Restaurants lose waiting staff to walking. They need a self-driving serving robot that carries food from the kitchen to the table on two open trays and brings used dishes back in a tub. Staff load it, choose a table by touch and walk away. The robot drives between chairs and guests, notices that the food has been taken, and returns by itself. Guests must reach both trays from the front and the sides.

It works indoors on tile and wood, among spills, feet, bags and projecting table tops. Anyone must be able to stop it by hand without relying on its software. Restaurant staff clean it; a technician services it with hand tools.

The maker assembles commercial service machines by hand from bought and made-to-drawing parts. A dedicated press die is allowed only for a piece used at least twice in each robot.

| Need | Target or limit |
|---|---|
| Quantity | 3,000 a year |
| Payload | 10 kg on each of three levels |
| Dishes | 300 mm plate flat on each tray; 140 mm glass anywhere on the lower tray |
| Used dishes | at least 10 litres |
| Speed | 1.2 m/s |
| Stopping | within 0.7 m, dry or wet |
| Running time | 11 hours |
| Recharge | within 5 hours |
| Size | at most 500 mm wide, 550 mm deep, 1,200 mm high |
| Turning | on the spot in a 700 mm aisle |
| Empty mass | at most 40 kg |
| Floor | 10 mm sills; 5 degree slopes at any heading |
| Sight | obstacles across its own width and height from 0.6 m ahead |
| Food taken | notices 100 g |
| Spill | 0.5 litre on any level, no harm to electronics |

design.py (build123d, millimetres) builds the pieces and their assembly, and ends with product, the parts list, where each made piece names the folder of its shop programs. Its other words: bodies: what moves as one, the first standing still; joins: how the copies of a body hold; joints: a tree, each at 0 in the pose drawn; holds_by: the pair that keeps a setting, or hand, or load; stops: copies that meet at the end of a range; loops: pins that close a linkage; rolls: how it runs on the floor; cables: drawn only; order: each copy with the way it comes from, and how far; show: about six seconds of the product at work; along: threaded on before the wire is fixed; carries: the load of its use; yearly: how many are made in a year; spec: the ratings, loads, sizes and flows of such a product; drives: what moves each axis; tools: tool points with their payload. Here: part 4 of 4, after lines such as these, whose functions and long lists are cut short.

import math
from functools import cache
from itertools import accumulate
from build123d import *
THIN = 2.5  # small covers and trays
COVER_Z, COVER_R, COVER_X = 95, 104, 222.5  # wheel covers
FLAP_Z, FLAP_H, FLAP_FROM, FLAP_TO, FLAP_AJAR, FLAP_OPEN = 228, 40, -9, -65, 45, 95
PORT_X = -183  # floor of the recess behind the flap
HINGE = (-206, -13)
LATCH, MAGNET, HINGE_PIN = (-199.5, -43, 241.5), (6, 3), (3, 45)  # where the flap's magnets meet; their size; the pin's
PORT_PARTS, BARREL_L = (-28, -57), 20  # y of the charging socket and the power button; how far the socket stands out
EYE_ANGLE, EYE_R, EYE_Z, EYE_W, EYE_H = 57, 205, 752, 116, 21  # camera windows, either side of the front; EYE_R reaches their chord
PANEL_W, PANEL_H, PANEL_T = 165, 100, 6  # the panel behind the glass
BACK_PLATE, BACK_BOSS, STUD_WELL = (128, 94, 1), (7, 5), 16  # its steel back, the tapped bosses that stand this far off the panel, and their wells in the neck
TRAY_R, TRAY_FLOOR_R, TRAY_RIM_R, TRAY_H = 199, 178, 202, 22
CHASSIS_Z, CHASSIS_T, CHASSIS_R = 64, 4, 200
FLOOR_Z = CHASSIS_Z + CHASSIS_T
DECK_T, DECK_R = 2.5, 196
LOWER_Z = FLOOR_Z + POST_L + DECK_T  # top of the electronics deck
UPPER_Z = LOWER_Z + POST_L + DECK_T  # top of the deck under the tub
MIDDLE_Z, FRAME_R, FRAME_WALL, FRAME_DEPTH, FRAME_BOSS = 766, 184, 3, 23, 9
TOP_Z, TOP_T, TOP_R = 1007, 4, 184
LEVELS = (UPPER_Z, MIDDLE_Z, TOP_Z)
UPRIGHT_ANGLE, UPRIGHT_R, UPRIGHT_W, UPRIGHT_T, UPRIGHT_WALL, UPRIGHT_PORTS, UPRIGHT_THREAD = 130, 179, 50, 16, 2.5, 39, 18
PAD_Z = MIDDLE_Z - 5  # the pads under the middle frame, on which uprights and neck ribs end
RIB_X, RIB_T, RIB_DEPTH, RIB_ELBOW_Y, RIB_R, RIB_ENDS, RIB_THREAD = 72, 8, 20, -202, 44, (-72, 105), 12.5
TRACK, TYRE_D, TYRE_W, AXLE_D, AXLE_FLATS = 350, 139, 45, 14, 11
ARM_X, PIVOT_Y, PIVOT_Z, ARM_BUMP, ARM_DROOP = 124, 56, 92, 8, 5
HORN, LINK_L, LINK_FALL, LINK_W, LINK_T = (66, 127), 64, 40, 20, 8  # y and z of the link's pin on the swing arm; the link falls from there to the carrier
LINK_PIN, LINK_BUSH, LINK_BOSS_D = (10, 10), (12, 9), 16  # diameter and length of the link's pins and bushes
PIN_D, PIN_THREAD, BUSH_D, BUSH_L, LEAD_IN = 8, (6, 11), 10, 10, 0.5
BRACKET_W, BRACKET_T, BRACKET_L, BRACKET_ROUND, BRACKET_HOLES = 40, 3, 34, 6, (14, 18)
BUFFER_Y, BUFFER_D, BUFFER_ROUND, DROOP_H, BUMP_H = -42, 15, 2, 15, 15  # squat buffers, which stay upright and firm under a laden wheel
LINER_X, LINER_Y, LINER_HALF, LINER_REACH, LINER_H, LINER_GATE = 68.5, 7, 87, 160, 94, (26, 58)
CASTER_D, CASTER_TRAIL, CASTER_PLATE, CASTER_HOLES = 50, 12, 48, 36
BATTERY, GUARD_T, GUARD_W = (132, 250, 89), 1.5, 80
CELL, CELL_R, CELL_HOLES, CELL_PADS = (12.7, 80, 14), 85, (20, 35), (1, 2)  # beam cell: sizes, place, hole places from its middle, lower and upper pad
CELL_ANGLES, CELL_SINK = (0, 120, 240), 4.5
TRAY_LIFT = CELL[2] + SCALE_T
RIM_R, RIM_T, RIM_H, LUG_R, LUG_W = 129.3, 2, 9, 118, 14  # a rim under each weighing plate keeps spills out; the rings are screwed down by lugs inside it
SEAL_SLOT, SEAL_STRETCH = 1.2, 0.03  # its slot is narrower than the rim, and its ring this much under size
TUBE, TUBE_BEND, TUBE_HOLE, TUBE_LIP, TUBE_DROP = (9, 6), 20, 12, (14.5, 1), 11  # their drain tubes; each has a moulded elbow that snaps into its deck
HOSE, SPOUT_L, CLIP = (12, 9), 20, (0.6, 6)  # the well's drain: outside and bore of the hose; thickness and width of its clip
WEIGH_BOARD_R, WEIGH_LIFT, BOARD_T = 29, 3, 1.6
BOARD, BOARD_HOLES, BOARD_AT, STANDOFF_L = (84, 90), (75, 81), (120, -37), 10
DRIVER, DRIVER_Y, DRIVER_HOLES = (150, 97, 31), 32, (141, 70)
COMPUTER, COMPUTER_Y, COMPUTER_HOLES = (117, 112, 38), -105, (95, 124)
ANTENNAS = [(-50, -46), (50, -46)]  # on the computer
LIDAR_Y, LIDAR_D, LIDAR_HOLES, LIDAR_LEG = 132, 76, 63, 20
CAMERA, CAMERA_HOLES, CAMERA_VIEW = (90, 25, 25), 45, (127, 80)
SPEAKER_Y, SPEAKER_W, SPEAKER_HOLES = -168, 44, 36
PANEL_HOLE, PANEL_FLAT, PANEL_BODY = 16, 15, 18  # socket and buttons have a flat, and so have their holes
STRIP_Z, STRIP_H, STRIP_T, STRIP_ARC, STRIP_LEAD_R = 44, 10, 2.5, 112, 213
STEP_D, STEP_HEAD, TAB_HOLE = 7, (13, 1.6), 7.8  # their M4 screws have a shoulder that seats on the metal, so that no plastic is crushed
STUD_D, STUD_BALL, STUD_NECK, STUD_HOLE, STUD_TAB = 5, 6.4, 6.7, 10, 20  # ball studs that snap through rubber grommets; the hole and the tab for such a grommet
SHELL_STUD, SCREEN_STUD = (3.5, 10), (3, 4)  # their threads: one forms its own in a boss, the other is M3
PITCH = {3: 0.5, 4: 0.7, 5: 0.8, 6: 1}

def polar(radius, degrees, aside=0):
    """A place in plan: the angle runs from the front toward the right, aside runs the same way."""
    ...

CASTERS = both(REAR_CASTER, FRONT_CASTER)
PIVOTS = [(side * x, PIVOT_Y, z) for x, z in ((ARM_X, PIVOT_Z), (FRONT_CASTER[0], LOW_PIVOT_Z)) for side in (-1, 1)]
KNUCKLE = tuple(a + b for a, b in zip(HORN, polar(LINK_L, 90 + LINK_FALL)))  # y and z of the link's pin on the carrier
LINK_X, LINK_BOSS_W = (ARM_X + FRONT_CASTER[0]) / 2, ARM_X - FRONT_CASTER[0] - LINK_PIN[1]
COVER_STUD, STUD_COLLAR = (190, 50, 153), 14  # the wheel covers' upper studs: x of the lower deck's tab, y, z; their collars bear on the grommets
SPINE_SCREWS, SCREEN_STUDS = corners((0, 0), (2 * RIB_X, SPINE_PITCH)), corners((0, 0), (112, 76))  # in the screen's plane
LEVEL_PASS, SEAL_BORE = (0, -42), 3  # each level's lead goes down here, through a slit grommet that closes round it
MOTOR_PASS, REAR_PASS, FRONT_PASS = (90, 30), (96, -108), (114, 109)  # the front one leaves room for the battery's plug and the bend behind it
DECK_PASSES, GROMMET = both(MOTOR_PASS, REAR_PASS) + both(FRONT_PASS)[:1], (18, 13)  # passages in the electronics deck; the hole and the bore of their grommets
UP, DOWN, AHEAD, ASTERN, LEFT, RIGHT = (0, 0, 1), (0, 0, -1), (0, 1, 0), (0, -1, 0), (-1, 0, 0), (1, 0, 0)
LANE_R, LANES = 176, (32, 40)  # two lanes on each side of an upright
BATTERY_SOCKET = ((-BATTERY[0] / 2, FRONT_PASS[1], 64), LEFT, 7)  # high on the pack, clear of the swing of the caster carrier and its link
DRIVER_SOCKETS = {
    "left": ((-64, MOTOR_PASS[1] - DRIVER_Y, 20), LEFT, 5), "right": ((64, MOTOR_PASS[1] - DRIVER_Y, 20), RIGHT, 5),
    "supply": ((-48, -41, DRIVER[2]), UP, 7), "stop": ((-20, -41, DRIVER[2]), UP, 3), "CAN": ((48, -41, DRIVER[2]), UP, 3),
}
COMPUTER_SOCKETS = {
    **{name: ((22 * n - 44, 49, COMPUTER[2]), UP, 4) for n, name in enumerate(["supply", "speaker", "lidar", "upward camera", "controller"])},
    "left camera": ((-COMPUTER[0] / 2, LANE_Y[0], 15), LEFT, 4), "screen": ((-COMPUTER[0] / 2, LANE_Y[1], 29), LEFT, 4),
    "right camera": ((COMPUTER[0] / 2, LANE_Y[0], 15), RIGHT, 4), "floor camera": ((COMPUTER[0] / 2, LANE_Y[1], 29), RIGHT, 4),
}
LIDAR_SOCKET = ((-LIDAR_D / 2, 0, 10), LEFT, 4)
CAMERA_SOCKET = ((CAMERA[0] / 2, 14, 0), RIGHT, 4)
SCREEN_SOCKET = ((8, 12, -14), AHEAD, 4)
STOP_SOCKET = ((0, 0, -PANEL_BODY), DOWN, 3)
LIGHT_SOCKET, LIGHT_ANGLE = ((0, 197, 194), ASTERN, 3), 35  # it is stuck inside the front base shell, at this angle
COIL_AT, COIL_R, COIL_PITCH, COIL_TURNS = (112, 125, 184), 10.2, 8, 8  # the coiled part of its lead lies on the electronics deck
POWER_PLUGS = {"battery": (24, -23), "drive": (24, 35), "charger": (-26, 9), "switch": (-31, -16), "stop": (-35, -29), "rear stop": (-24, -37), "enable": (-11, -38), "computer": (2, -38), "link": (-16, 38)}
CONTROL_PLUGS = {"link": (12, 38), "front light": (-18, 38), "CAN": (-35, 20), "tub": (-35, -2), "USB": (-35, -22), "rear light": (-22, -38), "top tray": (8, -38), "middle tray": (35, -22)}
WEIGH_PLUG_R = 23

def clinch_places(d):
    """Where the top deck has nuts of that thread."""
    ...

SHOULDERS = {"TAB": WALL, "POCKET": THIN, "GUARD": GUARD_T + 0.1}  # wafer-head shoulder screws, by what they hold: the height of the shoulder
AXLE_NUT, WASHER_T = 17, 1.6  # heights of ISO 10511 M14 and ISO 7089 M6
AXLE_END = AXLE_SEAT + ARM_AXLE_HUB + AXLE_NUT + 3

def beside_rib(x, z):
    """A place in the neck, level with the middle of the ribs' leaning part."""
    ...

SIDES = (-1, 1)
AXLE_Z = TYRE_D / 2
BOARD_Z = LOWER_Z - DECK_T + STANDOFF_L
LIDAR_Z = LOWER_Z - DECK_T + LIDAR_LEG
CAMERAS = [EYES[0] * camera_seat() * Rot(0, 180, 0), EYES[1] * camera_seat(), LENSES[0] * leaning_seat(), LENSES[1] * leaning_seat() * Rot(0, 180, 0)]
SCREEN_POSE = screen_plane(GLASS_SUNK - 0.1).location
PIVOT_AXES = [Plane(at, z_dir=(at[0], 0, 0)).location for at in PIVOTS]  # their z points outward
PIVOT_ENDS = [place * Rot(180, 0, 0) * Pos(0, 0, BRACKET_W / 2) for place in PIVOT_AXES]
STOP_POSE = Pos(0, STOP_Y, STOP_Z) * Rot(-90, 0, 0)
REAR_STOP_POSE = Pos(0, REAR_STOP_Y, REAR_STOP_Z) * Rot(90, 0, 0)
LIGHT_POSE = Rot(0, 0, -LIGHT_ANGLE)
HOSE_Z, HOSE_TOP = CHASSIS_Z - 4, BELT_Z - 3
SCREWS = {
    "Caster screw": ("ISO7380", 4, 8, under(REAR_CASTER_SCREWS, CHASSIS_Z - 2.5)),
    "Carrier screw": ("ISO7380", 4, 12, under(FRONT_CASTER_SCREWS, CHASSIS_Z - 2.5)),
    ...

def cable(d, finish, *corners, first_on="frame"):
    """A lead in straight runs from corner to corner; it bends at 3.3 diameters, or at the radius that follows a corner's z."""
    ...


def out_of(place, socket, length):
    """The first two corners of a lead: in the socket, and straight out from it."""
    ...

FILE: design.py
def on_driver(name, z):
    """Down from a height into a socket on the driver."""
    return out_of(Pos(0, DRIVER_Y, LOWER_Z), DRIVER_SOCKETS[name], z - LOWER_Z - DRIVER[2])[::-1]


def on_computer(name, z):
    return out_of(Pos(0, COMPUTER_Y, LOWER_Z), COMPUTER_SOCKETS[name], z - LOWER_Z - COMPUTER[2])[::-1]


def on_board(name, z, side=1):
    """Down from a height into a connector of the controller board, or (side -1) of the power board."""
    x, y = (CONTROL_PLUGS if side > 0 else POWER_PLUGS)[name]
    return [(side * BOARD_AT[0] + x, BOARD_AT[1] + y, height) for height in (z, BOARD_Z + BOARD_T + 1)]


def on_power(name, z):
    return on_board(name, z, -1)


def passing(side, at, *heights):
    return [(side * at[0], at[1], z) for z in heights]


def lane(side, aside, *heights):
    """In a pillar, beside its upright: behind it, or with a negative aside in front of it."""
    return passing(side, polar(LANE_R, UPRIGHT_ANGLE, aside), *heights)


def down_to_computer(side, aside, z, name):
    """Down a lane from that height, and into the computer's side."""
    end = out_of(Pos(0, COMPUTER_Y, LOWER_Z), COMPUTER_SOCKETS[name], 1)[0]
    return [*lane(side, aside, z, end.Z), end]


def down_the_neck(side, z):
    """Beside a neck rib, from that height round the elbow to under the middle frame."""
    x, low = side * NECK_LANE, PAD_Z - RIB_DEPTH / 2
    return [beside_rib(x, z), (*beside_rib(x, low + 14), RIB_R), (x, RIB_ELBOW_Y + 12, low), (x, -160, LOW_RUN)]


def motor_lead(side):
    """Out of the hollow shaft, with a slack bight for the arm's swing."""
    hand, x = "left" if side < 0 else "right", LINER_X + 7.5
    return cable(5, "black", (side * (TRACK / 2 - AXLE_END + 1), 0, AXLE_Z), (side * x, 0, AXLE_Z, 15), (side * x, -10, 108), (side * x, MOTOR_PASS[1] + 4, 124), *passing(side, MOTOR_PASS, 158),
                 *out_of(Pos(0, DRIVER_Y, LOWER_Z), DRIVER_SOCKETS[hand], MOTOR_PASS[0] - DRIVER_SOCKETS["right"][0][0])[::-1], first_on=f"{hand} arm")


def head_camera_lead(side):
    over_the_ceiling = [(side * x, y, HIGH_RUN) for x, y in ((178, 10), (135, -75), (98, -112))]
    return cable(4, "black", *out_of(CAMERAS[side > 0], CAMERA_SOCKET, 12), *over_the_ceiling, *down_to_computer(side, LANES[0], HIGH_RUN, "left camera" if side < 0 else "right camera"))


def service_loop():
    """Up from the screen's socket, over and down again: it draws out through the pocket's floor when the screen is lifted off."""
    (x, y, z), _, _ = SCREEN_SOCKET
    return [(SCREEN_POSE * Pos(*corner)).position for corner in ((x, y + 0.3, z), (x, y + 36, z), (x - 28, y + 36, z), (x - 33, -24, z - 2), (x - 46, -38, z - 12))]


def stop_bight():
    """From the stop button's socket to and fro over the ceiling: the slack lets the camera cover come right off before it is unplugged."""
    plug, bend = out_of(STOP_POSE, STOP_SOCKET, 11)
    return [plug, bend, (-64, bend.Y, bend.Z), *((x, y, HIGH_RUN) for x, y in ((-64, 145), (-64, 118), (55, 118), (55, 94), (-85, 94)))]


def rear_stop_bight():
    """From the rear stop button's socket: the slack lets the rear shell come 100 mm away before it is unplugged."""
    return [*out_of(REAR_STOP_POSE, STOP_SOCKET, 44), *((x, y, LOW_RUN) for x, y in ((45, -150), (45, -128), (-45, -128), (-100, -75)))]


def coiled_lead():
    """From the socket in the front base shell: the coil stretches as the shell comes right off, and draws itself back in."""
    x, y, z = COIL_AT
    turns = [polar(COIL_R * math.sqrt(2), -45 - 90 * n) for n in range(4 * COIL_TURNS + 1)]
    return [*out_of(LIGHT_POSE, LIGHT_SOCKET, 18), *((x + u, y - n * COIL_PITCH / 4, z + v) for n, (u, v) in enumerate(turns))]


def level_lead(z, drop):
    """From a weighing board down through its deck."""
    run = z + CELL[2] - 3
    return [(0, -WEIGH_PLUG_R, run), (*LEVEL_PASS, run), (*LEVEL_PASS, drop)]


def light_lead(angle):
    """From a light strip up between chassis plate and skirt."""
    return [(*polar(STRIP_LEAD_R, angle), z) for z in (STRIP_Z + STRIP_H, 85)]


LOW_RUN, HIGH_RUN, NECK_LANE = 730, 736, 64  # the two layers of leads under the middle frame; their x in the neck
CABLES = [
    *(motor_lead(side) for side in SIDES),
    cable(7, "red", *out_of(Pos(0, 0, FLOOR_Z), BATTERY_SOCKET, FRONT_PASS[0] - BATTERY[0] / 2), *passing(-1, FRONT_PASS, 197), (-104, 58, 197), (-107, 15, 228), (-107, -15, 228), *on_power("battery", 228)),
    cable(7, "red", *on_power("drive", 232)[::-1], *on_driver("supply", 232)),
    cable(5, "red", (PORT_X + 18, PORT_PARTS[0], FLAP_Z), *on_power("charger", FLAP_Z)),
    cable(3, "blue", (PORT_X + 18, PORT_PARTS[1], FLAP_Z), *on_power("switch", FLAP_Z)),
    cable(3, "yellow", *stop_bight(), *lane(-1, -LANES[1], LOW_RUN, 245), *on_power("stop", 215)),
    cable(3, "yellow", *rear_stop_bight(), *lane(-1, -LANES[0], LOW_RUN, 245), *on_power("rear stop", 215)),
    cable(3, "yellow", *on_power("enable", 256)[::-1], *on_driver("stop", 256)),
    cable(4, "red", *on_power("computer", 245)[::-1], *on_computer("supply", 245)),
    cable(5, "grey", *on_power("link", 252)[::-1], *on_board("link", 252)),
    cable(3, "green", *on_board("CAN", 220)[::-1], *on_driver("CAN", 220)),
    cable(4, "black", *on_board("USB", 228)[::-1], *on_computer("controller", 228)),
    cable(3, "white", *((*polar(r, LIGHT_ANGLE), z) for r, z in ((210.5, STRIP_Z + STRIP_H), (210.5, 105), (203, 175), (203, LIGHT_SOCKET[0][2] - 5)))),
    cable(3, "white", *coiled_lead(), (102, 35, 212), *on_board("front light", 212)),
    cable(3, "white", *light_lead(140), *passing(1, REAR_PASS, 130, 215), *on_board("rear light", 215)),
    cable(3, "blue", (13, SPEAKER_Y, FLOOR_Z + 15), (60, SPEAKER_Y, FLOOR_Z + 15), *passing(1, (REAR_PASS[0] - 4, REAR_PASS[1]), 130, 235), (-22, -90, 235), *on_computer("speaker", 235)),
    cable(4, "black", *out_of(Pos(0, LIDAR_Y, LIDAR_Z), LIDAR_SOCKET, 20), (-72, 98, 198), (-72, 66, 198), (-56, 50, 218), (0, 30, 226), *on_computer("lidar", 226)),
    cable(4, "black", *out_of(CAMERAS[2], CAMERA_SOCKET, 22), (65, 178, 264), (22, 60, 264), *on_computer("upward camera", 264)),
    cable(4, "black", *out_of(CAMERAS[3], CAMERA_SOCKET, 22), (67, 140, HIGH_RUN), (70, 0, HIGH_RUN), (85, -115, HIGH_RUN), *down_to_computer(1, LANES[1], HIGH_RUN, "floor camera")),
    *(head_camera_lead(side) for side in SIDES),
    cable(4, "black", *service_loop(), *down_the_neck(-1, 828), (-80, -126, LOW_RUN), *down_to_computer(-1, LANES[1], LOW_RUN, "screen")),
    cable(3, "grey", *level_lead(UPPER_Z, 240), *on_board("tub", 240)),
    cable(3, "grey", *level_lead(MIDDLE_Z, LOW_RUN), (120, -55, LOW_RUN), *lane(1, -LANES[1], LOW_RUN, 245), *on_board("middle tray", 215)),
    cable(3, "grey", *level_lead(TOP_Z, 992), (NECK_LANE, -100, 992), *down_the_neck(1, 992), (100, -75, LOW_RUN), *lane(1, -LANES[0], LOW_RUN, 245), *on_board("top tray", 215)),
    *(cable(2, "white", (*polar(CELL_R - CELL[1] / 2, a), z + CELL[2] / 2), (*polar(WEIGH_PLUG_R, a), z + CELL[2] / 2)) for z in LEVELS for a in CELL_ANGLES),
]

# ================================================================ the product
def one(name, *numbers):
    return [f"{name}-{n}" for n in numbers]


def run_of(name, first, count):
    return one(name, *range(first, first + count))


def every(name):
    return run_of(name, 1, len(SCREWS[name][3]))


def put(copies, way, travel=60):
    return {"put": [copies] if isinstance(copies, str) else copies, "from": list(way), "travel": travel}


def axis_of(place):
    return [round(v, 4) for v in Plane(place).z_dir]


def drive_in(name, first=1, count=None):
    """A step that drives screws of one kind along their own axis."""
    _, _, length, places = SCREWS[name]
    return put(run_of(name, first, count or len(places)), axis_of(places[first - 1]), length + 10)


def group(name, steps, way, travel):
    return [{"group": name, "steps": steps}, put(f"@{name}", way, travel)]


def made(folder, material, finish):
    return {"folder": folder, "material": material, "finish": finish}


def bought(name, finish, grams, *threads):
    """Each thread is (male, diameter, pitch, from, to)."""
    listed = [dict(zip(("male", "d", "pitch", "from", "to"), thread)) for thread in threads]
    return {"bought": name, "finish": finish, "grams": grams} | ({"threads": listed} if listed else {})


def bought_screw(standard, d, length):
    if standard in SHOULDERS:
        step = SHOULDERS[standard]
        return bought(f"wafer-head shoulder screw M{d} x {length - step:g}, shoulder {STEP_D} x {step:g}", "zinc steel", 3, (True, d, PITCH[d], [0, 0, -step], [0, 0, -length]))
    return {"bought": f"{standard} {'' if standard == 'TAPPING' else 'M'}{d}x{length}"}


def pin_thread(shoulder):
    d, length = PIN_THREAD
    return True, d, PITCH[d], [0, 0, -shoulder], [0, 0, -shoulder - length]


WHITE, DARK, GREY, SMOKED = "#f1eeec plastic", "#333336 plastic", "#4c4c52 plastic", "#1b2029 plastic"
SHELL, SHEET_ALUMINIUM, CAST = "PC-ABS V0", "aluminium 5052-H32", "aluminium A380"
STEEL, FORMING_STEEL, STRONG_STEEL = "mild steel S235", "steel DC01", "structural steel S355"
MOTOR = "brushless hub motor 5.5 inch 24 V 150 W 3 N m with 4096 count encoder and tyre"
SWIVEL = "plate swivel caster 50 mm 40 kg"
PANEL_THREAD = (True, PANEL_HOLE, 1, [0, 0, 0], [0, 0, -12])
STUD = (True, 4, PITCH[4], [0, 0, 0], [0, 0, -6])
HANDS = {"left": 1, "right": 2}
CASTER_NAMES = ["rear left", "front left", "rear right", "front right"]
CASTER_MOUNTS = ["frame", "left carrier", "frame", "right carrier"]

PIECES = {
    "Rear base shell": made("base_rear", SHELL, DARK),
    "Front base shell": made("base_front", SHELL, DARK),
    "Wheel cover": made("wheel_cover", SHELL, DARK),
    "Port housing": made("port_housing", SHELL, DARK),
    "Port flap": made("port_flap", SHELL, DARK),
    "Rear shell": made("rear_shell", SHELL, WHITE),
    "Liner": made("liner", SHELL, WHITE),
    "Tub deck": made("tub_deck", SHELL, WHITE),
    "Camera cover": made("camera_cover", SHELL, WHITE),
    "Tray ring": made("tray_ring", SHELL, WHITE),
    "Rear neck cover": made("neck_rear", SHELL, WHITE),
    "Front neck cover": made("neck_front", SHELL, WHITE),
    "Carrier pan": made("carrier_pan", SHELL, WHITE),
    "Carrier cover": made("carrier_cover", SHELL, WHITE),
    "Left window": made("left_window", "PC", SMOKED),
    "Right window": made("right_window", "PC", SMOKED),
    "Lip window": made("lip_window", "acrylic", SMOKED),
    "Floor window": made("floor_window", "acrylic", SMOKED),
    "Tray": made("tray", "PP", "#29292b plastic"),
    "Tub": made("tub", "PP", GREY),
    "Lid": made("lid", "PP", "#5a5a5e plastic"),
    "Wheel liner": made("wheel_liner", "PP", "black plastic"),
    "Chassis plate": made("chassis_plate", STEEL, "black paint"),
    "Lower deck": made("lower_deck", FORMING_STEEL, "zinc steel"),
    "Upper deck": made("upper_deck", FORMING_STEEL, "zinc steel"),
    "Pivot bracket": made("pivot_bracket", STEEL, "zinc steel"),
    "Battery guard": made("battery_guard", STEEL, "zinc steel"),
    "Battery pad": made("battery_pad", "foam", "black foam"),
    "Camera bracket": made("camera_bracket", STEEL, "zinc steel"),
    "Camera plate": made("camera_plate", STEEL, "zinc steel"),
    "Neck rib": made("neck_rib", STRONG_STEEL, "zinc steel"),
    "Top deck": made("top_deck", SHEET_ALUMINIUM, "aluminium"),
    "Weighing plate": made("weighing_plate", SHEET_ALUMINIUM, "aluminium"),
    "Post": made("post", "aluminium 6061-T6", "aluminium"),
    "Upright": made("upright", "aluminium 6063-T6", "aluminium"),
    "Middle frame": made("middle_frame", CAST, "aluminium"),
    "Swing arm": made("swing_arm", CAST, "aluminium"),
    "Caster carrier": made("caster_carrier", CAST, "aluminium"),
    "Link": made("link", STRONG_STEEL, "zinc steel"),
    "Power board": made("power_board", "FR4", "green plastic"),
    "Controller board": made("controller_board", "FR4", "green plastic"),
    "Weighing board": made("weighing_board", "FR4", "green plastic"),
    "Motor stator": bought(MOTOR, "steel", 1150, (True, AXLE_D, 1.5, [0, 0, -AXLE_END], [0, 0, AXLE_NUT + 4 - AXLE_END])),
    "Motor rotor": bought(MOTOR, "aluminium", 900),
    "Tyre": bought(MOTOR, "black rubber", 280) | {"material": "rubber"},
    "Caster plate": bought(SWIVEL, "zinc steel", 70),
    "Caster fork": bought(SWIVEL, "zinc steel", 50),
    "Caster wheel": bought(SWIVEL, "dark grey plastic", 40),
    "Bush": bought("flanged plain bearing 8 x 10 x 10, PTFE-lined bronze", "bronze", 3),
    "Link bush": bought("flanged plain bearing 10 x 12 x 9, PTFE-lined bronze", "bronze", 4),
    "Pivot screw": bought("shoulder screw ISO 7379 8 x 40 M6", "blackened steel", 23, pin_thread(BRACKET_W)),
    "Link screw": bought("shoulder screw M6 x 11, ground shoulder 10 x 10", "blackened steel", 16, pin_thread(LINK_PIN[1])),
    "Pivot washer": {"bought": "ISO7089 M6"},
    "Pivot nut": {"bought": "ISO7040 M6"},
    "Axle nut": {"bought": "ISO10511 M14x1.5"},
    "Droop buffer": bought(f"rubber buffer {BUFFER_D} x {DROOP_H} with M4 stud", "black rubber", 5, STUD) | {"material": "rubber"},
    "Bump buffer": bought(f"rubber buffer {BUFFER_D} x {BUMP_H} with M4 stud", "black rubber", 5, STUD) | {"material": "rubber"},
    "Grommet": bought(f"rubber grommet for an {GROMMET[0]} mm hole in {DECK_T} mm sheet", "black rubber", 2) | {"material": "rubber"},
    **{name: bought(f"slit EPDM sealing grommet for a {SEAL_BORE} mm lead and an {GROMMET[0]} mm hole in {groove} mm sheet", "black rubber", 2) | {"material": "rubber"}
       for name, groove in (("Deck grommet", DECK_T), ("Frame grommet", FRAME_WALL), ("Top grommet", TOP_T))},
    "Stud grommet": bought(f"EPDM ball-stud grommet for a {STUD_HOLE} mm hole in {THIN} mm sheet", "black rubber", 0.6) | {"material": "rubber"},
    "Shell stud": bought("ball stud with thread-forming shank {} x {}".format(*SHELL_STUD), "zinc steel", 2.5, (True, SHELL_STUD[0], -1.3, [0, 0, 0], [0, 0, -SHELL_STUD[1]])),
    "Cover stud": bought("ball stud with a {} mm collar and thread-forming shank {} x {}".format(STUD_COLLAR, *SHELL_STUD), "zinc steel", 6.5, (True, SHELL_STUD[0], -1.3, [0, 0, 0], [0, 0, -SHELL_STUD[1]])),
    "Screen stud": bought("ball stud M{} x {}".format(*SCREEN_STUD), "zinc steel", 2, (True, SCREEN_STUD[0], PITCH[3], [0, 0, 0], [0, 0, -SCREEN_STUD[1]])),
    "Drain hose": bought(f"silicone hose {HOSE[1]} x {HOSE[0]}, {HOSE_TOP - HOSE_Z:g} long", "white rubber", 12) | {"material": "silicone"},
    **{name: bought(f"silicone drain tube {TUBE[1]} x {TUBE[0]} with grommet elbow for a {TUBE_HOLE} mm hole in {deck_t} mm sheet, cut to {length}", "white rubber", grams) | {"material": "silicone"}
       for name, deck_t, length, grams in (("Middle drain tube", FRAME_WALL, 540, 24), ("Top drain tube", TOP_T, 850, 36))},
    "Rim seal": bought(f"silicone edge profile with sealing lip, 40 Shore A, for a {RIM_T} mm edge, joined to a ring of {2 * RIM_R * (1 - SEAL_STRETCH):.0f} and stretched on", "white rubber", 16) | {"material": "silicone"},
    "Hose clip": bought(f"stainless ear clip for {HOSE[0]} mm hose", "stainless steel", 1),  # drawn without its ear
    "Clinch nut": {"bought": "CLINCH M4"},
    "Small clinch nut": {"bought": "CLINCH M3"},
    "Cable tie": bought("nylon cable tie 2.5 x 250", "black plastic", 0.5),
    "Static strap": bought("conductive rubber earthing strap", "black rubber", 2) | {"material": "rubber"},
    "Battery": bought("lithium-ion battery pack 7S 25.4 V 35 Ah with BMS protection and thermistor, 49 cells 21700", "#27405e plastic", 5100),
    "Motor driver": bought("two-channel hub servo driver 24 V 15 A, 30 A peak, CAN, with stop input and short-circuit brake", "black paint", 450),
    "Computer": bought("embedded computer 12 V 25 W with USB 3, USB-C display output, speaker output and Wi-Fi", "dark grey paint", 520,
                       *((False, 6, 0.75, [x, y, COMPUTER[2]], [x, y, COMPUTER[2] - 6]) for x, y in ANTENNAS)),
    "Antenna": bought("Wi-Fi stub antenna 2.4 and 5 GHz", "black plastic", 6, (True, 6, 0.75, [0, 0, 0], [0, 0, -5])),
    "Lidar": bought("2D lidar 20 m, USB, 5 V 2 W", "black plastic", 190),
    "Depth camera": bought("wide-angle stereo depth camera 90 x 25 x 25, field {} by {} degrees, USB 3, 5 V 2 W".format(*CAMERA_VIEW), "dark grey paint", 72,
                           *((False, 3, PITCH[3], [k * CAMERA_HOLES / 2, 0, 0], [k * CAMERA_HOLES / 2, 6, 0]) for k in SIDES)),
    "Touchscreen": bought("7 inch open-frame touchscreen 1024 x 600 with cover glass and a steel back with four M3 bosses, USB-C, 5 V 3 W", "#11151f plastic", 330,
                          *((False, 3, PITCH[3], [x, y, -PANEL_T - BACK_BOSS[1]], [x, y, -PANEL_T]) for x, y in SCREEN_STUDS)),
    "Load cell": bought("beam load cell 10 kg, 1 mV/V, tapped for an overload screw", "aluminium", 28, *((False, 3, PITCH[3], [0, y, CELL[2]], [0, y, CELL[2] - 9]) for y in CELL_HOLES),
                        (False, 4, PITCH[4], [0, sum(CELL_HOLES) / 2, CELL[2]], [0, sum(CELL_HOLES) / 2, CELL_PADS[0]])),
    "Speaker": bought("speaker 40 mm 4 ohm 3 W", "black plastic", 45),
    "Light strip": bought("self-adhesive RGB LED strip 12 V 3 W", "#19d79b plastic", 14),
    "Light socket": bought("keyed 4-way socket 12 V 3 A with pigtail, on a self-adhesive foot", "black plastic", 4),
    "Charging socket": bought("twist-lock charging socket 16 mm, 3 sunk contacts, 30 V 10 A", "nickel", 18, PANEL_THREAD),
    "Power button": bought("latching push switch 16 mm 36 V 5 A", "stainless steel", 14, PANEL_THREAD),
    "Stop button": bought("emergency stop switch 16 mm, short body, 2 NC, 30 V 2 A", "#c8201c plastic", 18, PANEL_THREAD),
    "Panel nut": bought("panel nut M16 x 1", "nickel", 3, (False, PANEL_HOLE, 1, [0, 0, 0], [0, 0, 3])),
    "Flap pin": bought("hinge pin {} x {}, knurled at its upper end".format(*HINGE_PIN), "stainless steel", 2.5),  # the knurl stands 0.1 proud; it is drawn smooth
    "Magnet": {"bought": "MAGNET {}x{}".format(*MAGNET)},
    "Board standoff": {"bought": f"STANDOFF M3x{STANDOFF_L}"},
    "Lidar standoff": {"bought": f"STANDOFF M3x{LIDAR_LEG}"},
    "Spacer": bought("nylon spacer 6 x 3.2 x 3", "white plastic", 0.1),
    **{name: bought_screw(*size) for name, (*size, _) in SCREWS.items()},
}


def lever_steps(lever, n, way):
    """A lever gets its bushes, and is pinned in the nth bracket."""
    out, inward = axis_of(PIVOT_AXES[n - 1]), axis_of(PIVOT_ENDS[n - 1])
    bushed = group(f"lever {n}", [{"put": [lever]}, put(f"Bush-{2 * n - 1}", LEFT, 15), put(f"Bush-{2 * n}", RIGHT, 15)], way, 80)
    return [*bushed, put(f"Pivot screw-{n}", out), put(f"Pivot washer-{n}", inward, 20), put(f"Pivot nut-{n}", inward, 20)]


def suspension_steps(hand):
    n, (out, inward) = HANDS[hand], (LEFT, RIGHT) if hand == "left" else (RIGHT, LEFT)
    return [
        *lever_steps(f"Caster carrier-{n}", n + 2, DOWN), *lever_steps(f"Swing arm-{n}", n, UP),
        *group(f"link {n}", [{"put": one("Link", n)}, put(run_of("Link bush", 2 * n - 1, 2), RIGHT, 15)], UP, 80),
        put(f"Link screw-{2 * n - 1}", inward, 30), put(f"Link screw-{2 * n}", out, 30),
        put([f"Motor stator-{n}", f"Motor rotor-{n}", f"Tyre-{n}"], out, 120), {"put": one("Axle nut", n), "path": [[(AXLE_NUT + 4) * v for v in inward], [0, 0, 90]]},
    ]


def camera_steps(n, mount, way):
    ahead = axis_of(CAMERAS[n - 1] * Rot(-90, 0, 0))
    return group(f"camera {n}", [{"put": [mount]}, put(f"Depth camera-{n}", ahead, 30), drive_in("Camera screw", 2 * n - 1, 2)], way, 60)


def lowered(copies, height):
    """They come in from the front, and are set down."""
    return {"put": [copies] if isinstance(copies, str) else copies, "path": [[0, 0, height], [0, 450, 0]]}


def weighing_steps(n):
    """Each level is finished from above before the next one roofs it."""
    counts = {"Ring screw": 3, "Load cell": 3, "Cell screw": 6, "Overload screw": 3, "Spacer": 2, "Weighing board": 1, "Weighing board screw": 2, "Rim seal": 1, "Weighing plate": 1, "Plate screw": 6}
    return [lowered(run_of(name, n, 1), 45) if n == 2 and name in ("Rim seal", "Weighing plate") else put(run_of(name, count * (n - 1) + 1, count), UP, 45) for name, count in counts.items()]


ORDER = [  # each lead is laid and plugged in before the shell that hides it; the steps leave the leads out
    {"put": ["Chassis plate-1"]},
    put("Static strap-1", DOWN), drive_in("Strap screw"), put("Speaker-1", UP), drive_in("Speaker screw"), drive_in("Guard stud"), drive_in("Skirt screw"),
    put(one("Pivot bracket", 1, 2), UP), drive_in("Bracket screw", 1, 8), put(one("Pivot bracket", 3, 4), DOWN), drive_in("Bracket screw", 9, 8),
    put(one("Droop buffer", 1, 2), UP, 20), *suspension_steps("left"), *suspension_steps("right"),
    *(put([f"Caster {part}-{n}" for part in ("plate", "fork", "wheel")], DOWN) for n in range(1, 5)), put(every("Caster screw") + every("Carrier screw"), DOWN, 75),
    put(one("Wheel liner", 1, 2), UP, 120), drive_in("Wheel liner screw"),
    *group("pack", [{"put": ["Battery-1"]}, put(one("Battery pad", 1, 2), UP), put("Battery guard-1", UP, 120)], AHEAD, 360), drive_in("Guard screw"),
    put(one("Post", 1, 2), UP), drive_in("Chassis screw", 1, 2),
    *group("electronics deck", [
        {"put": ["Lower deck-1"]}, put(run_of("Board standoff", 1, 8), DOWN, 15), put(run_of("Lidar standoff", 1, 4), DOWN, 25),
        put(run_of("Grommet", 1, len(DECK_PASSES)), UP, 15), put(one("Bump buffer", 1, 2), DOWN, 15), put(one("Post", 3, 4), UP), drive_in("Post screw", 1, 2),
        put(one("Stud grommet", 3, 4), LEFT, 15), put(one("Stud grommet", 5, 6), RIGHT, 15),
        put(["Motor driver-1", "Computer-1"], UP), drive_in("Case screw"), put(one("Antenna", 1, 2), UP, 15),
        put(["Power board-1", "Controller board-1"], UP), drive_in("Board screw"), put("Lidar-1", UP), drive_in("Lidar screw"),
    ], UP, 100), drive_in("Post screw", 3, 2),
    *(put(f"Upright-{n}", (*polar(1, side * UPRIGHT_ANGLE), 0)) for n, side in enumerate(SIDES, 1)), drive_in("Chassis screw", 3, 4),
    drive_in("Tie screw", 1, 2), drive_in("Tie screw", 3, 2),
    *group("charging port", [
        {"put": ["Port housing-1"]}, put("Magnet-1", LEFT, 30), put(["Charging socket-1", "Power button-1"], LEFT, 40), put(one("Panel nut", 1, 2), RIGHT, 25),
        *group("flap", [{"put": ["Port flap-1"]}, put("Magnet-2", (*polar(1, 90 + FLAP_AJAR), 0), 10)], LEFT, 30), put("Flap pin-1", UP, 50),
    ], UP, 100), *({"put": [f"Port screw-{n}"], "path": [[0, 0, 20], [0, aside, 0], [0, 0, 100]]} for n, aside in ((1, 12), (2, -12))),
    *group("rear of base", [{"put": ["Rear base shell-1"]}, put("Light strip-1", AHEAD, 220)], ASTERN, 260), drive_in("Rear base screw", 1, 2), drive_in("Rear base screw", 3, 2),
    *group("left cover", [{"put": ["Wheel cover-1"]}, put(one("Cover stud", 1, 2), RIGHT, 20)], LEFT, 80),
    *group("right cover", [{"put": ["Wheel cover-2"]}, put(one("Cover stud", 3, 4), LEFT, 20)], RIGHT, 80), drive_in("Wheel cover screw"),
    *group("tub level", [{"put": ["Upper deck-1"]}, put("Deck grommet-1", UP, 15), put(one("Stud grommet", 1, 2), ASTERN, 15)], UP, 540),
    drive_in("Deck screw"), drive_in("Tie screw", 5, 2), drive_in("Tie screw", 7, 2), {"put": run_of("Cable tie", 1, 4), "in_place": "tied"},
    *group("lip", [
        {"put": ["Tub deck-1"]}, put("Lip window-1", UP, 20), *camera_steps(3, "Camera plate-1", DOWN), drive_in("Camera plate screw"),
        put("Drain hose-1", DOWN, 25), put("Hose clip-1", DOWN, 220),
    ], UP, 720), *weighing_steps(1),
    *group("head", [{"put": ["Liner-1"]}, put("Middle frame-1", UP), put("Frame grommet-1", UP, 15), drive_in("Liner screw")], UP, 500), drive_in("Frame screw"),
    put(one("Neck rib", 1, 2), ASTERN, 150), drive_in("Tang screw"), {"put": ["Middle drain tube-1"], "in_place": "threaded"},
    *(step for n, side in enumerate(SIDES, 1) for step in camera_steps(n, f"Camera bracket-{n}", (*polar(1, side * EYE_ANGLE), 0))),
    *camera_steps(4, "Camera plate-2", AHEAD), drive_in("Camera foot screw"),
    *group("back", [{"put": ["Rear shell-1"]}, put(one("Shell stud", 1, 2), AHEAD, 20), put("Stop button-2", ASTERN, 45), put("Panel nut-4", AHEAD, 25)], ASTERN, 280), drive_in("Head screw", 1, 3),
    *group("back of neck", [{"put": ["Rear neck cover-1"]}, put(run_of("Stud grommet", 7, 4), axis_of(SCREEN_POSE), 20)], ASTERN, 150), drive_in("Spine screw"),
    put("Front neck cover-1", AHEAD, 480), drive_in("Neck screw"),
    *group("screen", [{"put": ["Touchscreen-1"]}, put(run_of("Screen stud", 1, 4), [-v for v in axis_of(SCREEN_POSE)], 15)], axis_of(SCREEN_POSE), 40),
    *group("head front", [
        {"put": ["Camera cover-1"]}, put("Left window-1", LEFT, 90), put("Right window-1", RIGHT, 90), put("Floor window-1", DOWN, 20),
        put("Stop button-1", AHEAD, 45), put("Panel nut-3", ASTERN, 25),
    ], AHEAD, 240), drive_in("Head screw", 4, 4),
    lowered("Tray ring-1", 25), *weighing_steps(2),
    *group("top level", [
        {"put": ["Top deck-1"]}, put(run_of("Clinch nut", 1, len(clinch_places(4))) + one("Small clinch nut", 1, 2), DOWN, 10),
    ], AHEAD, 400), put("Top grommet-1", UP, 15), drive_in("Top deck screw"), drive_in("Shoulder screw"), {"put": ["Top drain tube-1"], "in_place": "threaded"},
    {"put": ["Carrier pan-1"], "path": [[0, 0, -35], [0, 400, 0]]}, drive_in("Pan screw"), put("Carrier cover-1", UP), *weighing_steps(3),
    *group("front of base", [{"put": ["Front base shell-1"]}, put(["Light strip-2", "Light socket-1"], ASTERN, 220)], AHEAD, 240), drive_in("Front base screw"),
    lowered("Tray-1", 20), put("Tray-2", UP), lowered("Tub-1", 110), lowered("Lid-1", 40),
]

product = {
    "name": "Restaurant serving robot",
    "yearly": 3000,
    "pieces": PIECES,
    "bodies": {
        "frame": ["Chassis plate-1"],
        **{f"{hand} arm": [f"Swing arm-{n}", *run_of("Bush", 2 * n - 1, 2), f"Link screw-{2 * n - 1}", f"Motor stator-{n}", f"Axle nut-{n}"] for hand, n in HANDS.items()},
        **{f"{hand} link": [f"Link-{n}", *run_of("Link bush", 2 * n - 1, 2)] for hand, n in HANDS.items()},
        **{f"{hand} carrier": [f"Caster carrier-{n}", *run_of("Bush", 2 * n + 3, 2), f"Link screw-{2 * n}", f"Caster plate-{2 * n}", *run_of("Carrier screw", 4 * n - 3, 4)] for hand, n in HANDS.items()},
        **{f"{hand} wheel": [f"Motor rotor-{n}", f"Tyre-{n}"] for hand, n in HANDS.items()},
        **{f"{name} {body}": [f"Caster {part}-{n}"] for n, name in enumerate(CASTER_NAMES, 1) for body, part in (("swivel", "fork"), ("caster", "wheel"))},
        "flap": ["Port flap-1", "Magnet-2"],
    },

    "joins": [
        *([f"Bush-{2 * n - k}", lever, "press"] for n, lever in enumerate(one("Swing arm", 1, 2) + one("Caster carrier", 1, 2), 1) for k in (1, 0)),
        *([f"Link bush-{n}", f"Link-{(n + 1) // 2}", "press"] for n in range(1, 5)),
        *([copy, "Lower deck-1", "press"] for copy in run_of("Board standoff", 1, 8) + run_of("Lidar standoff", 1, 4)),
        ["Flap pin-1", "Port housing-1", "press"], ["Magnet-1", "Port housing-1", "glue"], ["Magnet-2", "Port flap-1", "glue"],
        ["Light strip-1", "Rear base shell-1", "glue"], ["Light strip-2", "Front base shell-1", "glue"], ["Light socket-1", "Front base shell-1", "glue"],
        *([pad, "Battery-1", "glue"] for pad in one("Battery pad", 1, 2)),
        ["Left window-1", "Camera cover-1", "glue"], ["Right window-1", "Camera cover-1", "glue"], ["Lip window-1", "Tub deck-1", "glue"],
        ["Floor window-1", "Camera cover-1", "glue"], ["Drain hose-1", "Tub deck-1", "press"], ["Hose clip-1", "Drain hose-1", "crimp"],
        *([f"Rim seal-{n}", rim, "press"] for n, rim in enumerate(("Tub deck-1", "Tray ring-1", "Carrier cover-1"), 1)),
        ["Middle drain tube-1", "Tray ring-1", "press"], ["Top drain tube-1", "Carrier cover-1", "press"],
        *([copy, "Top deck-1", "press"] for copy in run_of("Clinch nut", 1, len(clinch_places(4))) + one("Small clinch nut", 1, 2)),
        *([stud, f"Stud grommet-{n}", "snap"] for n, stud in enumerate(run_of("Shell stud", 1, 2) + run_of("Cover stud", 1, 4) + run_of("Screen stud", 1, 4), 1)),  # a suction cup lifts the screen off
        *([f"Cable tie-{n}", f"Upright-{(n + 1) // 2}", "tie"] for n in range(1, 5)),
        ["Tub-1", "Weighing plate-1", "rests"], ["Tray-1", "Weighing plate-2", "rests"], ["Tray-2", "Weighing plate-3", "rests"], ["Lid-1", "Tub-1", "rests"],
    ],
    "joints": [
        *({"name": f"{hand} arm", "type": "hinge", "on": "frame", "moves": f"{hand} arm", "at": [side * ARM_X, PIVOT_Y, PIVOT_Z], "axis": RIGHT, "range": [-ARM_BUMP, ARM_DROOP]} for hand, side in zip(HANDS, SIDES)),
        *({"name": f"{hand} link", "type": "hinge", "on": f"{hand} arm", "moves": f"{hand} link", "at": [side * LINK_X, *HORN], "axis": RIGHT} for hand, side in zip(HANDS, SIDES)),
        *({"name": f"{hand} carrier", "type": "hinge", "on": "frame", "moves": f"{hand} carrier", "at": at, "axis": RIGHT} for hand, at in zip(HANDS, PIVOTS[2:])),
        *({"name": f"{hand} wheel", "type": "hinge", "on": f"{hand} arm", "moves": f"{hand} wheel", "at": [side * TRACK / 2, 0, AXLE_Z], "axis": LEFT} for hand, side in zip(HANDS, SIDES)),
        *({"name": f"{name} swivel", "type": "hinge", "on": mount, "moves": f"{name} swivel", "at": [x, y, CHASSIS_Z - 8], "axis": UP} for name, mount, (x, y) in zip(CASTER_NAMES, CASTER_MOUNTS, CASTERS)),
        *({"name": f"{name} caster", "type": "hinge", "on": f"{name} swivel", "moves": f"{name} caster", "at": [x, y - CASTER_TRAIL, CASTER_D / 2], "axis": LEFT} for name, (x, y) in zip(CASTER_NAMES, CASTERS)),
        {"name": "flap", "type": "hinge", "on": "frame", "moves": "flap", "at": [*HINGE, FLAP_Z], "axis": DOWN, "range": [-FLAP_AJAR, FLAP_OPEN - FLAP_AJAR], "holds_by": "hand"},  # shut, its two magnets hold it
    ],
    "loops": [{"between": [f"{hand} link", f"{hand} carrier"], "at": [side * LINK_X, *KNUCKLE], "axis": RIGHT} for hand, side in zip(HANDS, SIDES)],
    "stops": [
        *({"joint": f"{hand} arm", "at": at, "between": [f"Swing arm-{n}", f"{buffer} buffer-{n}"]} for hand, n in HANDS.items() for at, buffer in ((ARM_DROOP, "Droop"), (-ARM_BUMP, "Bump"))),
        {"joint": "flap", "at": -FLAP_AJAR, "between": ["Port flap-1", "Port housing-1"]},
    ],
    # "speed" is what the motors can do. The controller keeps to 1.2 m/s, from which the laden robot stops in 0.55 m on dry tile (friction 0.6). On wet tile (0.3)
    # that would take 1 m, so where the map marks a wet floor, or once a tyre has slipped, it keeps to 0.8 m/s and stops in 0.45 m.
    "drives": [{"joint": f"{hand} wheel", "by": [f"Motor stator-{n}", f"Motor rotor-{n}"], "rated": 3, "peak": 9, "speed": 1620, "brake": False} for hand, n in HANDS.items()],
    "rolls": {"along": AHEAD, "wheels": [*([f"{hand} wheel", f"Tyre-{n}"] for hand, n in HANDS.items()), *([f"{name} caster", f"Caster wheel-{n}"] for n, name in enumerate(CASTER_NAMES, 1))]},
    "tools": [{"on": f"Weighing plate-{n}", "at": [0, 0, z + TRAY_LIFT], "payload_kg": 10} for n, z in enumerate(LEVELS, 1)],
    "carries": [{"on": [copy], "newtons": 98} for copy in ("Tub-1", "Tray-1", "Tray-2")],
    # Rails
    #   25.4 V battery, 35 Ah, BMS; three fused branches at its plug on the power board; charged at 29.4 V 8 A from the socket through a 10 A fuse (2 x 1.5 mm2)
    #   25.4 V drive, 13 A rated, 30 A peak for a second: 25 A fuse > stop relay K1 (30 A at 30 V DC) > XT60 lead (2 x 4 mm2) > motor driver;
    #     a diode, a 0.2 A polyfuse and 47 ohms precharge it and keep its logic awake; the controller reads it back, and won't drive unless it sags when K1 is dropped
    #   25.4 V switched, 2.6 A: 4 A fuse > power button > both converters and the stop buttons
    #   12 V, 3.7 A of 5: converter U1 > computer and what its USB ports feed (3.2 A, red lead) and, by a 1.1 A polyfuse and the grey link, the light strips (0.5 A)
    #   5 V 1 A: converter U2 > grey link > controller board > 3.3 V for its chips and the weighing boards
    #   5 V 2.6 A from the computer's USB ports: lidar, four cameras, touchscreen, a black lead each
    # Loads and inputs
    #   hub motors and their encoders: motor driver, one black lead each through the hollow shaft; no brakes, the driver holds them, and shorts them when stopped
    #   motor driver: commanded over CAN by the controller board (green lead), which the computer reads over USB
    #   two stop buttons: a yellow lead each over the ceiling and down the left pillar to the power board, which puts them in series; one contact drops K1, the other opens the driver's stop input (third yellow lead),
    #     which ends the current before K1's contact parts; each button's lead is plugged in at both ends
    #   power button: blue lead; the charger's plug grounds the socket's third contact, which drops K1 too
    #   nine load cells: white leads to three weighing boards, and grey leads from these to the controller board
    #   light strips: three transistors on the controller board, white leads, the front one coiled and plugged in at the shell; speaker: the computer's amplifier, blue lead; no fan
    #   on each board, two sockets are alike only where their leads may be swapped: the two stop buttons, the two lights, and a level's three cells
    "cables": CABLES,
    "order": ORDER,
    "show": [
        {"move": {"flap": -FLAP_AJAR}, "seconds": 0.8},
        {"light": True, "seconds": 0.3},
        {"move": {"roll": 700}, "seconds": 2.2},
        {"move": {f"{name} swivel": 180 for name in CASTER_NAMES}, "seconds": 0.6},
        {"move": {"roll": 0}, "seconds": 2.2},
    ],
    "spec": {"size": [2 * COVER_X, None, TOP_Z + TRAY_LIFT + TRAY_H], "grams": 33400, "volts": 25.4, "watts": 60, "run_hours": 11},
}
